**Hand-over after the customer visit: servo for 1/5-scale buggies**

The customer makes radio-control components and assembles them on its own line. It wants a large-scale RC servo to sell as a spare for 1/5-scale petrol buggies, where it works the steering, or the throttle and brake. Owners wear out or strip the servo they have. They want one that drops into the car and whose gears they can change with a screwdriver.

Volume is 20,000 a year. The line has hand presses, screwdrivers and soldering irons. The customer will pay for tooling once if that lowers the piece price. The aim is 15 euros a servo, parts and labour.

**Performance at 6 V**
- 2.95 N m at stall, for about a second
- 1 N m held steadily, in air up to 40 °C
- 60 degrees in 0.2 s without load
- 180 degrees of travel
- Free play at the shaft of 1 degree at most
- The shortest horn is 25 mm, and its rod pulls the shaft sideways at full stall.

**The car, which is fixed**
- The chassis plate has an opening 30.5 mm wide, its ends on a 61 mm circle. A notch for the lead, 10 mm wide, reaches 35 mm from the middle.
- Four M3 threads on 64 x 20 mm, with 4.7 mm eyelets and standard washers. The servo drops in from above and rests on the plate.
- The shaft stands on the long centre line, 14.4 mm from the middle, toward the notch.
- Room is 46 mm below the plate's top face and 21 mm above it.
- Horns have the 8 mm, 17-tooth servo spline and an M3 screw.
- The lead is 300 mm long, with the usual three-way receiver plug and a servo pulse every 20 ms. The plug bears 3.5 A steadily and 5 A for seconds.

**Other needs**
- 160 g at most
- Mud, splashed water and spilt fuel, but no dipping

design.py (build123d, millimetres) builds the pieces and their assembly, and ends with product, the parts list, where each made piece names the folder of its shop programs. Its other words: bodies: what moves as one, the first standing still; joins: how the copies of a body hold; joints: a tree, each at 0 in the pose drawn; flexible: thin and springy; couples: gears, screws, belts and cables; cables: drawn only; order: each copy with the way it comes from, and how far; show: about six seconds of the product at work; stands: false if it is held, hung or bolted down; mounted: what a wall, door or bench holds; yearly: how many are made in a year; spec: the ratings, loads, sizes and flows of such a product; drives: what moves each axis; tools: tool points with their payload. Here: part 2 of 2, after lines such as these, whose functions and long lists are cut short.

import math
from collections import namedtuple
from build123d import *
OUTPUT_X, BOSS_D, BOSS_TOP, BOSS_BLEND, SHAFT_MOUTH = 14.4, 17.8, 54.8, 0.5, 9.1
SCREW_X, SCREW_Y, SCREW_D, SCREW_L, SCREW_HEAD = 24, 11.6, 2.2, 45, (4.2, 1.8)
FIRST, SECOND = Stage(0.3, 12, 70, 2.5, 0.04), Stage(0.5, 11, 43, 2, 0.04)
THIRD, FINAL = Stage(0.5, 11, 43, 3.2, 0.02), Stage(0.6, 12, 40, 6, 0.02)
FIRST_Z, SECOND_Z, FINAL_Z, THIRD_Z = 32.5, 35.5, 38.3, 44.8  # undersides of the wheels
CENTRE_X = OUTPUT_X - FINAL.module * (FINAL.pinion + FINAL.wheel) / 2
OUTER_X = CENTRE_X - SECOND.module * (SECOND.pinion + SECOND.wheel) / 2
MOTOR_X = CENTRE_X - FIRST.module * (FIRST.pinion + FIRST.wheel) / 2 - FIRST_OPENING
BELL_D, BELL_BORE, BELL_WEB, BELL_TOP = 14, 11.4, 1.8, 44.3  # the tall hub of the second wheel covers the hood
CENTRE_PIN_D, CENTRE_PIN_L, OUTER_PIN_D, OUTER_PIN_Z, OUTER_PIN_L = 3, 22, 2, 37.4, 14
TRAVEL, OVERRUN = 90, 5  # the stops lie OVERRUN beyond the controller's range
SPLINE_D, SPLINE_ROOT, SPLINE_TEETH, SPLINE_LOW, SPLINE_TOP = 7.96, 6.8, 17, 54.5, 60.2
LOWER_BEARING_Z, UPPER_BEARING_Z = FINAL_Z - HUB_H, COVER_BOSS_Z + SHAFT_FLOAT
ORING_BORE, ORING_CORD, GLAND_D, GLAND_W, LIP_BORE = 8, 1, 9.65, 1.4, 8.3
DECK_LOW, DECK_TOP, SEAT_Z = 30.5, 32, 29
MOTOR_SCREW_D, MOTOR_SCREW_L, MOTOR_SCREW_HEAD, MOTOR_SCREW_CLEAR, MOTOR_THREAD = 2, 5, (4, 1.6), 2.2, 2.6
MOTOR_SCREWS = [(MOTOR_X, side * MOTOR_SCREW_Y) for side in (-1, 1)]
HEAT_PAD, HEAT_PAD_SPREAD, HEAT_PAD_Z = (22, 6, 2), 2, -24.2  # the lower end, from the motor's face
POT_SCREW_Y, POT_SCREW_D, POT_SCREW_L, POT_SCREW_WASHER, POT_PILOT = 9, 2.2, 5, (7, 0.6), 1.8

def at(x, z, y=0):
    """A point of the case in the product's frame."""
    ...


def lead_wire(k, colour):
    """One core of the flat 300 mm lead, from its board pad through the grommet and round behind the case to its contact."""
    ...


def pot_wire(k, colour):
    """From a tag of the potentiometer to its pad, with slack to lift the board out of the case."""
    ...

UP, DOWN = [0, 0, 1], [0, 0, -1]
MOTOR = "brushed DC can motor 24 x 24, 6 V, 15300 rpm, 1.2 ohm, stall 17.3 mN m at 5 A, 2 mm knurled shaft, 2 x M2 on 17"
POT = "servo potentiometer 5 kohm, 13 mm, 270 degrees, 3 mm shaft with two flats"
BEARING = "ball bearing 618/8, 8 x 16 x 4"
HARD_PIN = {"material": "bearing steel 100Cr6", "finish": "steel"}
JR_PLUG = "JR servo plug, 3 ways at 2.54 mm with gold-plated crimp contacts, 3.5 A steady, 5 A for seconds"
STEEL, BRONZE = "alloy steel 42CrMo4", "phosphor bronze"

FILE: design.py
product = {
    "name": "Large-scale RC servo",
    "yearly": 20000,
    "pieces": {
        "Middle body": {"folder": "middle_body", "material": "PA6-GF30", "finish": "black plastic"},
        "Gear cover": {"folder": "gear_cover", "material": "PA6-GF30", "finish": "black plastic"},
        "Bottom lid": {"folder": "bottom_lid", "material": "PA6-GF30", "finish": "black plastic"},
        "Cover gasket": {"folder": "cover_gasket", "material": "rubber NBR", "finish": "black rubber"},
        "Lid gasket": {"folder": "lid_gasket", "material": "rubber NBR", "finish": "black rubber"},
        "Output gear": {"folder": "output_gear", "material": STEEL, "finish": "blackened steel"},
        "Drive insert": {"folder": "drive_insert", "material": "acetal (POM)", "finish": "#e8dc9a plastic", "flexible": True},
        "Motor pinion": {"folder": "motor_pinion", "material": "brass C360", "finish": "brass"},
        "First wheel": {"folder": "first_wheel", "material": "acetal (POM)", "finish": "white plastic"},
        "First pinion": {"folder": "first_pinion", "material": BRONZE, "finish": "bronze"},
        "Second wheel": {"folder": "second_wheel", "material": STEEL, "finish": "steel"},
        "Third wheel": {"folder": "third_wheel", "material": STEEL, "finish": "steel"},
        "Pin bush": {"folder": "pin_bush", "material": "brass C360", "finish": "brass"},
        "Control board": {"folder": "control_board", "material": "FR4", "finish": "green plastic"},
        "Grommet": {"folder": "grommet", "material": "rubber NBR", "finish": "black rubber"},
        "Case screw": {"bought": f"TAPPING {SCREW_D}x{SCREW_L}"},
        "Motor screw": {"bought": f"ISO7045 M{MOTOR_SCREW_D}x{MOTOR_SCREW_L}"},
        "Potentiometer screw": {"bought": f"washer-head tapping screw PWA {POT_SCREW_D} x {POT_SCREW_L}", "material": "steel", "finish": "zinc steel", "grams": 0.4,
                                "threads": [{"male": True, "d": POT_SCREW_D, "pitch": -0.8, "from": [0, 0, 0], "to": [0, 0, -POT_SCREW_L]}]},
        "Centre pin": {"bought": f"hardened dowel pin ISO 8734 {CENTRE_PIN_D} x {CENTRE_PIN_L}", **HARD_PIN, "grams": 1.2},
        "Outer pin": {"bought": f"hardened dowel pin ISO 8734 {OUTER_PIN_D} x {OUTER_PIN_L}", **HARD_PIN, "grams": 0.35},
        "O-ring": {"bought": f"ORING {ORING_BORE}x{ORING_CORD}", "material": "rubber NBR"},
        "Motor": {"bought": MOTOR, "material": "steel", "finish": "zinc steel", "grams": 29,
                  "threads": [{"male": False, "d": MOTOR_SCREW_D, "pitch": 0.4, "from": [0, y, 0], "to": [0, y, -MOTOR_THREAD]} for _, y in MOTOR_SCREWS]},
        "Motor rotor": {"bought": MOTOR, "material": "steel", "finish": "copper", "grams": 13},
        "Heat pad": {"bought": f"soft heat-conducting silicone pad {HEAT_PAD[0]} x {HEAT_PAD[1]} x {HEAT_PAD[2]}, 3 W/m K, one face tacky and one slick",
                     "material": "silicone rubber", "finish": "#8a8f94 rubber", "grams": 0.7, "flexible": True},
        "Potentiometer": {"bought": POT, "material": "plastic", "finish": "dark grey plastic", "grams": 2},
        "Potentiometer shaft": {"bought": POT, "material": "brass", "finish": "brass", "grams": 1},
        "Bearing inner ring": {"bought": BEARING, "material": "steel", "finish": "steel", "grams": 1},
        "Bearing outer ring": {"bought": BEARING, "material": "steel", "finish": "steel", "grams": 2},
        "Plug housing": {"bought": JR_PLUG, "material": "plastic", "finish": "black plastic", "grams": 0.25},
        "Plug contact": {"bought": JR_PLUG, "material": "brass", "finish": "brass", "grams": 0.1},
    },
    "bodies": {
        "case": ["Middle body-1"],
        "output": ["Output gear-1", "Drive insert-1", "Potentiometer shaft-1", "Bearing outer ring-1", "Bearing inner ring-2"],
        "third gear": ["Third wheel-1"],
        "second gear": ["Second wheel-1"],
        "first gear": ["First wheel-1", "First pinion-1"],
        "rotor": ["Motor rotor-1", "Motor pinion-1"],
    },
    "joins": [
        ["Motor pinion-1", "Motor rotor-1", "press"],
        ["First pinion-1", "First wheel-1", "press"],
        ["Drive insert-1", "Output gear-1", "press"],
        ["Drive insert-1", "Potentiometer shaft-1", "clamp"],
        ["Pin bush-1", "Middle body-1", "press"],
        ["Pin bush-2", "Gear cover-1", "press"],
        ["Bearing outer ring-1", "Output gear-1", "press"],
        ["Bearing outer ring-2", "Gear cover-1", "press"],
        ["Motor-1", "Control board-1", "solder"],
    ],
    "joints": [
        {"name": "output", "type": "hinge", "on": "case", "moves": "output", "at": at(OUTPUT_X, UPPER_BEARING_Z), "axis": UP, "range": [-TRAVEL, TRAVEL]},
        {"name": "third gear", "type": "hinge", "on": "case", "moves": "third gear", "at": at(CENTRE_X, THIRD_Z), "axis": UP},
        {"name": "second gear", "type": "hinge", "on": "case", "moves": "second gear", "at": at(OUTER_X, BELL_TOP), "axis": UP},
        {"name": "first gear", "type": "hinge", "on": "case", "moves": "first gear", "at": at(CENTRE_X, SECOND_Z), "axis": UP},
        {"name": "rotor", "type": "hinge", "on": "case", "moves": "rotor", "at": at(MOTOR_X, SEAT_Z), "axis": UP},
    ],
    # Teeth and pins are greased at assembly; the grease is not drawn
    "couples": [
        {"follows": "third gear", "drive": "output", "ratio": -FINAL.wheel / FINAL.pinion, "between": ["Third wheel-1", "Output gear-1"]},
        {"follows": "second gear", "drive": "third gear", "ratio": -THIRD.wheel / THIRD.pinion, "between": ["Second wheel-1", "Third wheel-1"]},
        {"follows": "first gear", "drive": "second gear", "ratio": -SECOND.wheel / SECOND.pinion, "between": ["First pinion-1", "Second wheel-1"]},
        {"follows": "rotor", "drive": "first gear", "ratio": -FIRST.wheel / FIRST.pinion, "between": ["Motor pinion-1", "First wheel-1"]},
    ],
    # Lead, fuse and bridge add 0.1 ohm, which leaves 4.6 A and 15.9 mN m at stall. Four meshes and the plain pins pass 64%,
    # so 297:1 gives 3.0 N m. 15300 rpm / 297, less 3% for the drag of the greased train, is 300 degrees a second.
    # Holding the rated 1 N m takes 1 A and 1.1 W, less what friction holds. Without the heat pads it would warm the winding by some 60 K in the closed case.
    # Moving against it takes 1.5 A, for as long as the thermistor finds the can under 70 C.
    "drives": [{"joint": "output", "by": ["Motor-1", "Motor rotor-1"], "rated": 1.0, "peak": 2.95, "speed": 300, "brake": False}],
    "tools": [{"on": "Output gear-1", "at": at(OUTPUT_X, SPLINE_TOP), "payload_kg": 12}],
    # Supply rail: 4.8 to 6 V, 1.7 A steady and 4.6 A for a second, from the receiver through the plug and the red and brown cores to J1 and the self-resetting fuse F1.
    # Logic rail: 4 V, 10 mA, from regulator U2; it feeds controller U1, the potentiometer and the thermistor.
    # Motor: 12 A bridge Q1 to Q4 behind gate driver U3, which drives or brakes and cannot short the supply; the tags are soldered straight into the board at M1.
    # Potentiometer: three wires to the pads of RV1, the wiper to an analogue input of U1. Command: the yellow core to a timer input of U1, which R10 holds low when the core is open.
    # Thermistor R9 lies against the motor's can. U1 brakes before it reverses, which keeps to the stall current, and folds that back after a second or when the can is hot.
    # There is no holding brake or stop button: when the pulses cease, U1 drives to the position that the owner has stored from the transmitter.
    # With none stored, it ends its move and shorts the motor.
    "cables": [
        lead_wire(-1, "#4a2a1c plastic"), lead_wire(0, "#d8321e plastic"), lead_wire(1, "#f2c418 plastic"),
        pot_wire(-1, "black plastic"), pot_wire(0, "white plastic"), pot_wire(1, "#d8321e plastic"),
    ],
    "order": [
        {"put": ["Middle body-1"]},
        {"put": ["Pin bush-1", "Outer pin-1"], "from": UP, "travel": 12},
        {"put": ["Potentiometer-1", "Potentiometer shaft-1"], "from": DOWN, "travel": 45},
        {"put": ["Potentiometer screw-1", "Potentiometer screw-2"], "from": DOWN, "travel": 30},
        {"group": "motor", "steps": [{"put": ["Motor-1", "Motor rotor-1"]}, {"put": ["Motor pinion-1"], "from": UP, "travel": 5},
                                     {"put": ["Heat pad-1"], "from": [0, 1, 0], "travel": 5}, {"put": ["Heat pad-2"], "from": [0, -1, 0], "travel": 5}]},
        {"put": ["@motor"], "from": DOWN, "travel": 36},
        {"put": ["Motor screw-1", "Motor screw-2"], "from": UP, "travel": 12},
        {"put": ["Control board-1"], "from": DOWN, "travel": 5},  # its program is loaded; a 1.5 ms pulse runs the motor until the potentiometer is turned to its middle
        {"put": ["Grommet-1"], "from": DOWN, "travel": 8},
        {"put": ["Centre pin-1"], "from": UP, "travel": 12},
        {"group": "first gear", "steps": [{"put": ["First wheel-1"]}, {"put": ["First pinion-1"], "from": UP, "travel": 5}]},
        {"put": ["@first gear"], "from": UP, "travel": 20},
        {"put": ["Second wheel-1"], "from": UP, "travel": 18},
        {"group": "output", "steps": [{"put": ["Output gear-1"]}, {"put": ["Drive insert-1"], "from": DOWN, "travel": 14},
                                      {"put": ["Bearing inner ring-1", "Bearing outer ring-1"], "from": DOWN, "travel": 5}]},
        {"put": ["@output"], "from": UP, "travel": 17},
        {"put": ["Third wheel-1"], "from": UP, "travel": 24},
        {"put": ["Cover gasket-1"], "from": UP, "travel": 26},
        {"group": "cover", "steps": [{"put": ["Gear cover-1"]}, {"put": ["Pin bush-2", "O-ring-1"], "from": DOWN, "travel": 19},
                                     {"put": ["Bearing inner ring-2", "Bearing outer ring-2"], "from": DOWN, "travel": 17}]},
        {"put": ["@cover"], "from": UP, "travel": 26},  # then the neutral is trimmed through TP1, on the open underside of the board
        {"put": ["Lid gasket-1"], "from": DOWN, "travel": 6},
        {"put": ["Bottom lid-1"], "from": DOWN, "travel": 6},
        {"put": [f"Case screw-{n}" for n in (1, 2, 3, 4)], "from": DOWN, "travel": 48},
        {"put": ["Plug housing-1", "Plug contact-1", "Plug contact-2", "Plug contact-3"], "from": [0, -1, 0], "travel": 15},
    ],
    "show": [
        {"move": {"output": TRAVEL}, "seconds": 1},
        {"move": {"output": -TRAVEL}, "seconds": 2},
        {"move": {"output": 40}, "seconds": 1.4},
        {"move": {"output": -20}, "seconds": 0.9},
        {"move": {"output": 0}, "seconds": 0.7},
    ],
    "stands": False,
    "mounted": ["Gear cover-1"],
    "spec": {
        "grams": 138,
        "volts": 6,
        "watts": 28,
        "mates": [["Output gear-1", "M3"]],
        "loads": [{"joint": "output", "newton_metres": 2.95}, {"on": "Output gear-1", "newtons": 118, "way": [0, 1, 0], "at": at(OUTPUT_X, SPLINE_TOP - 3)}],
    },
}
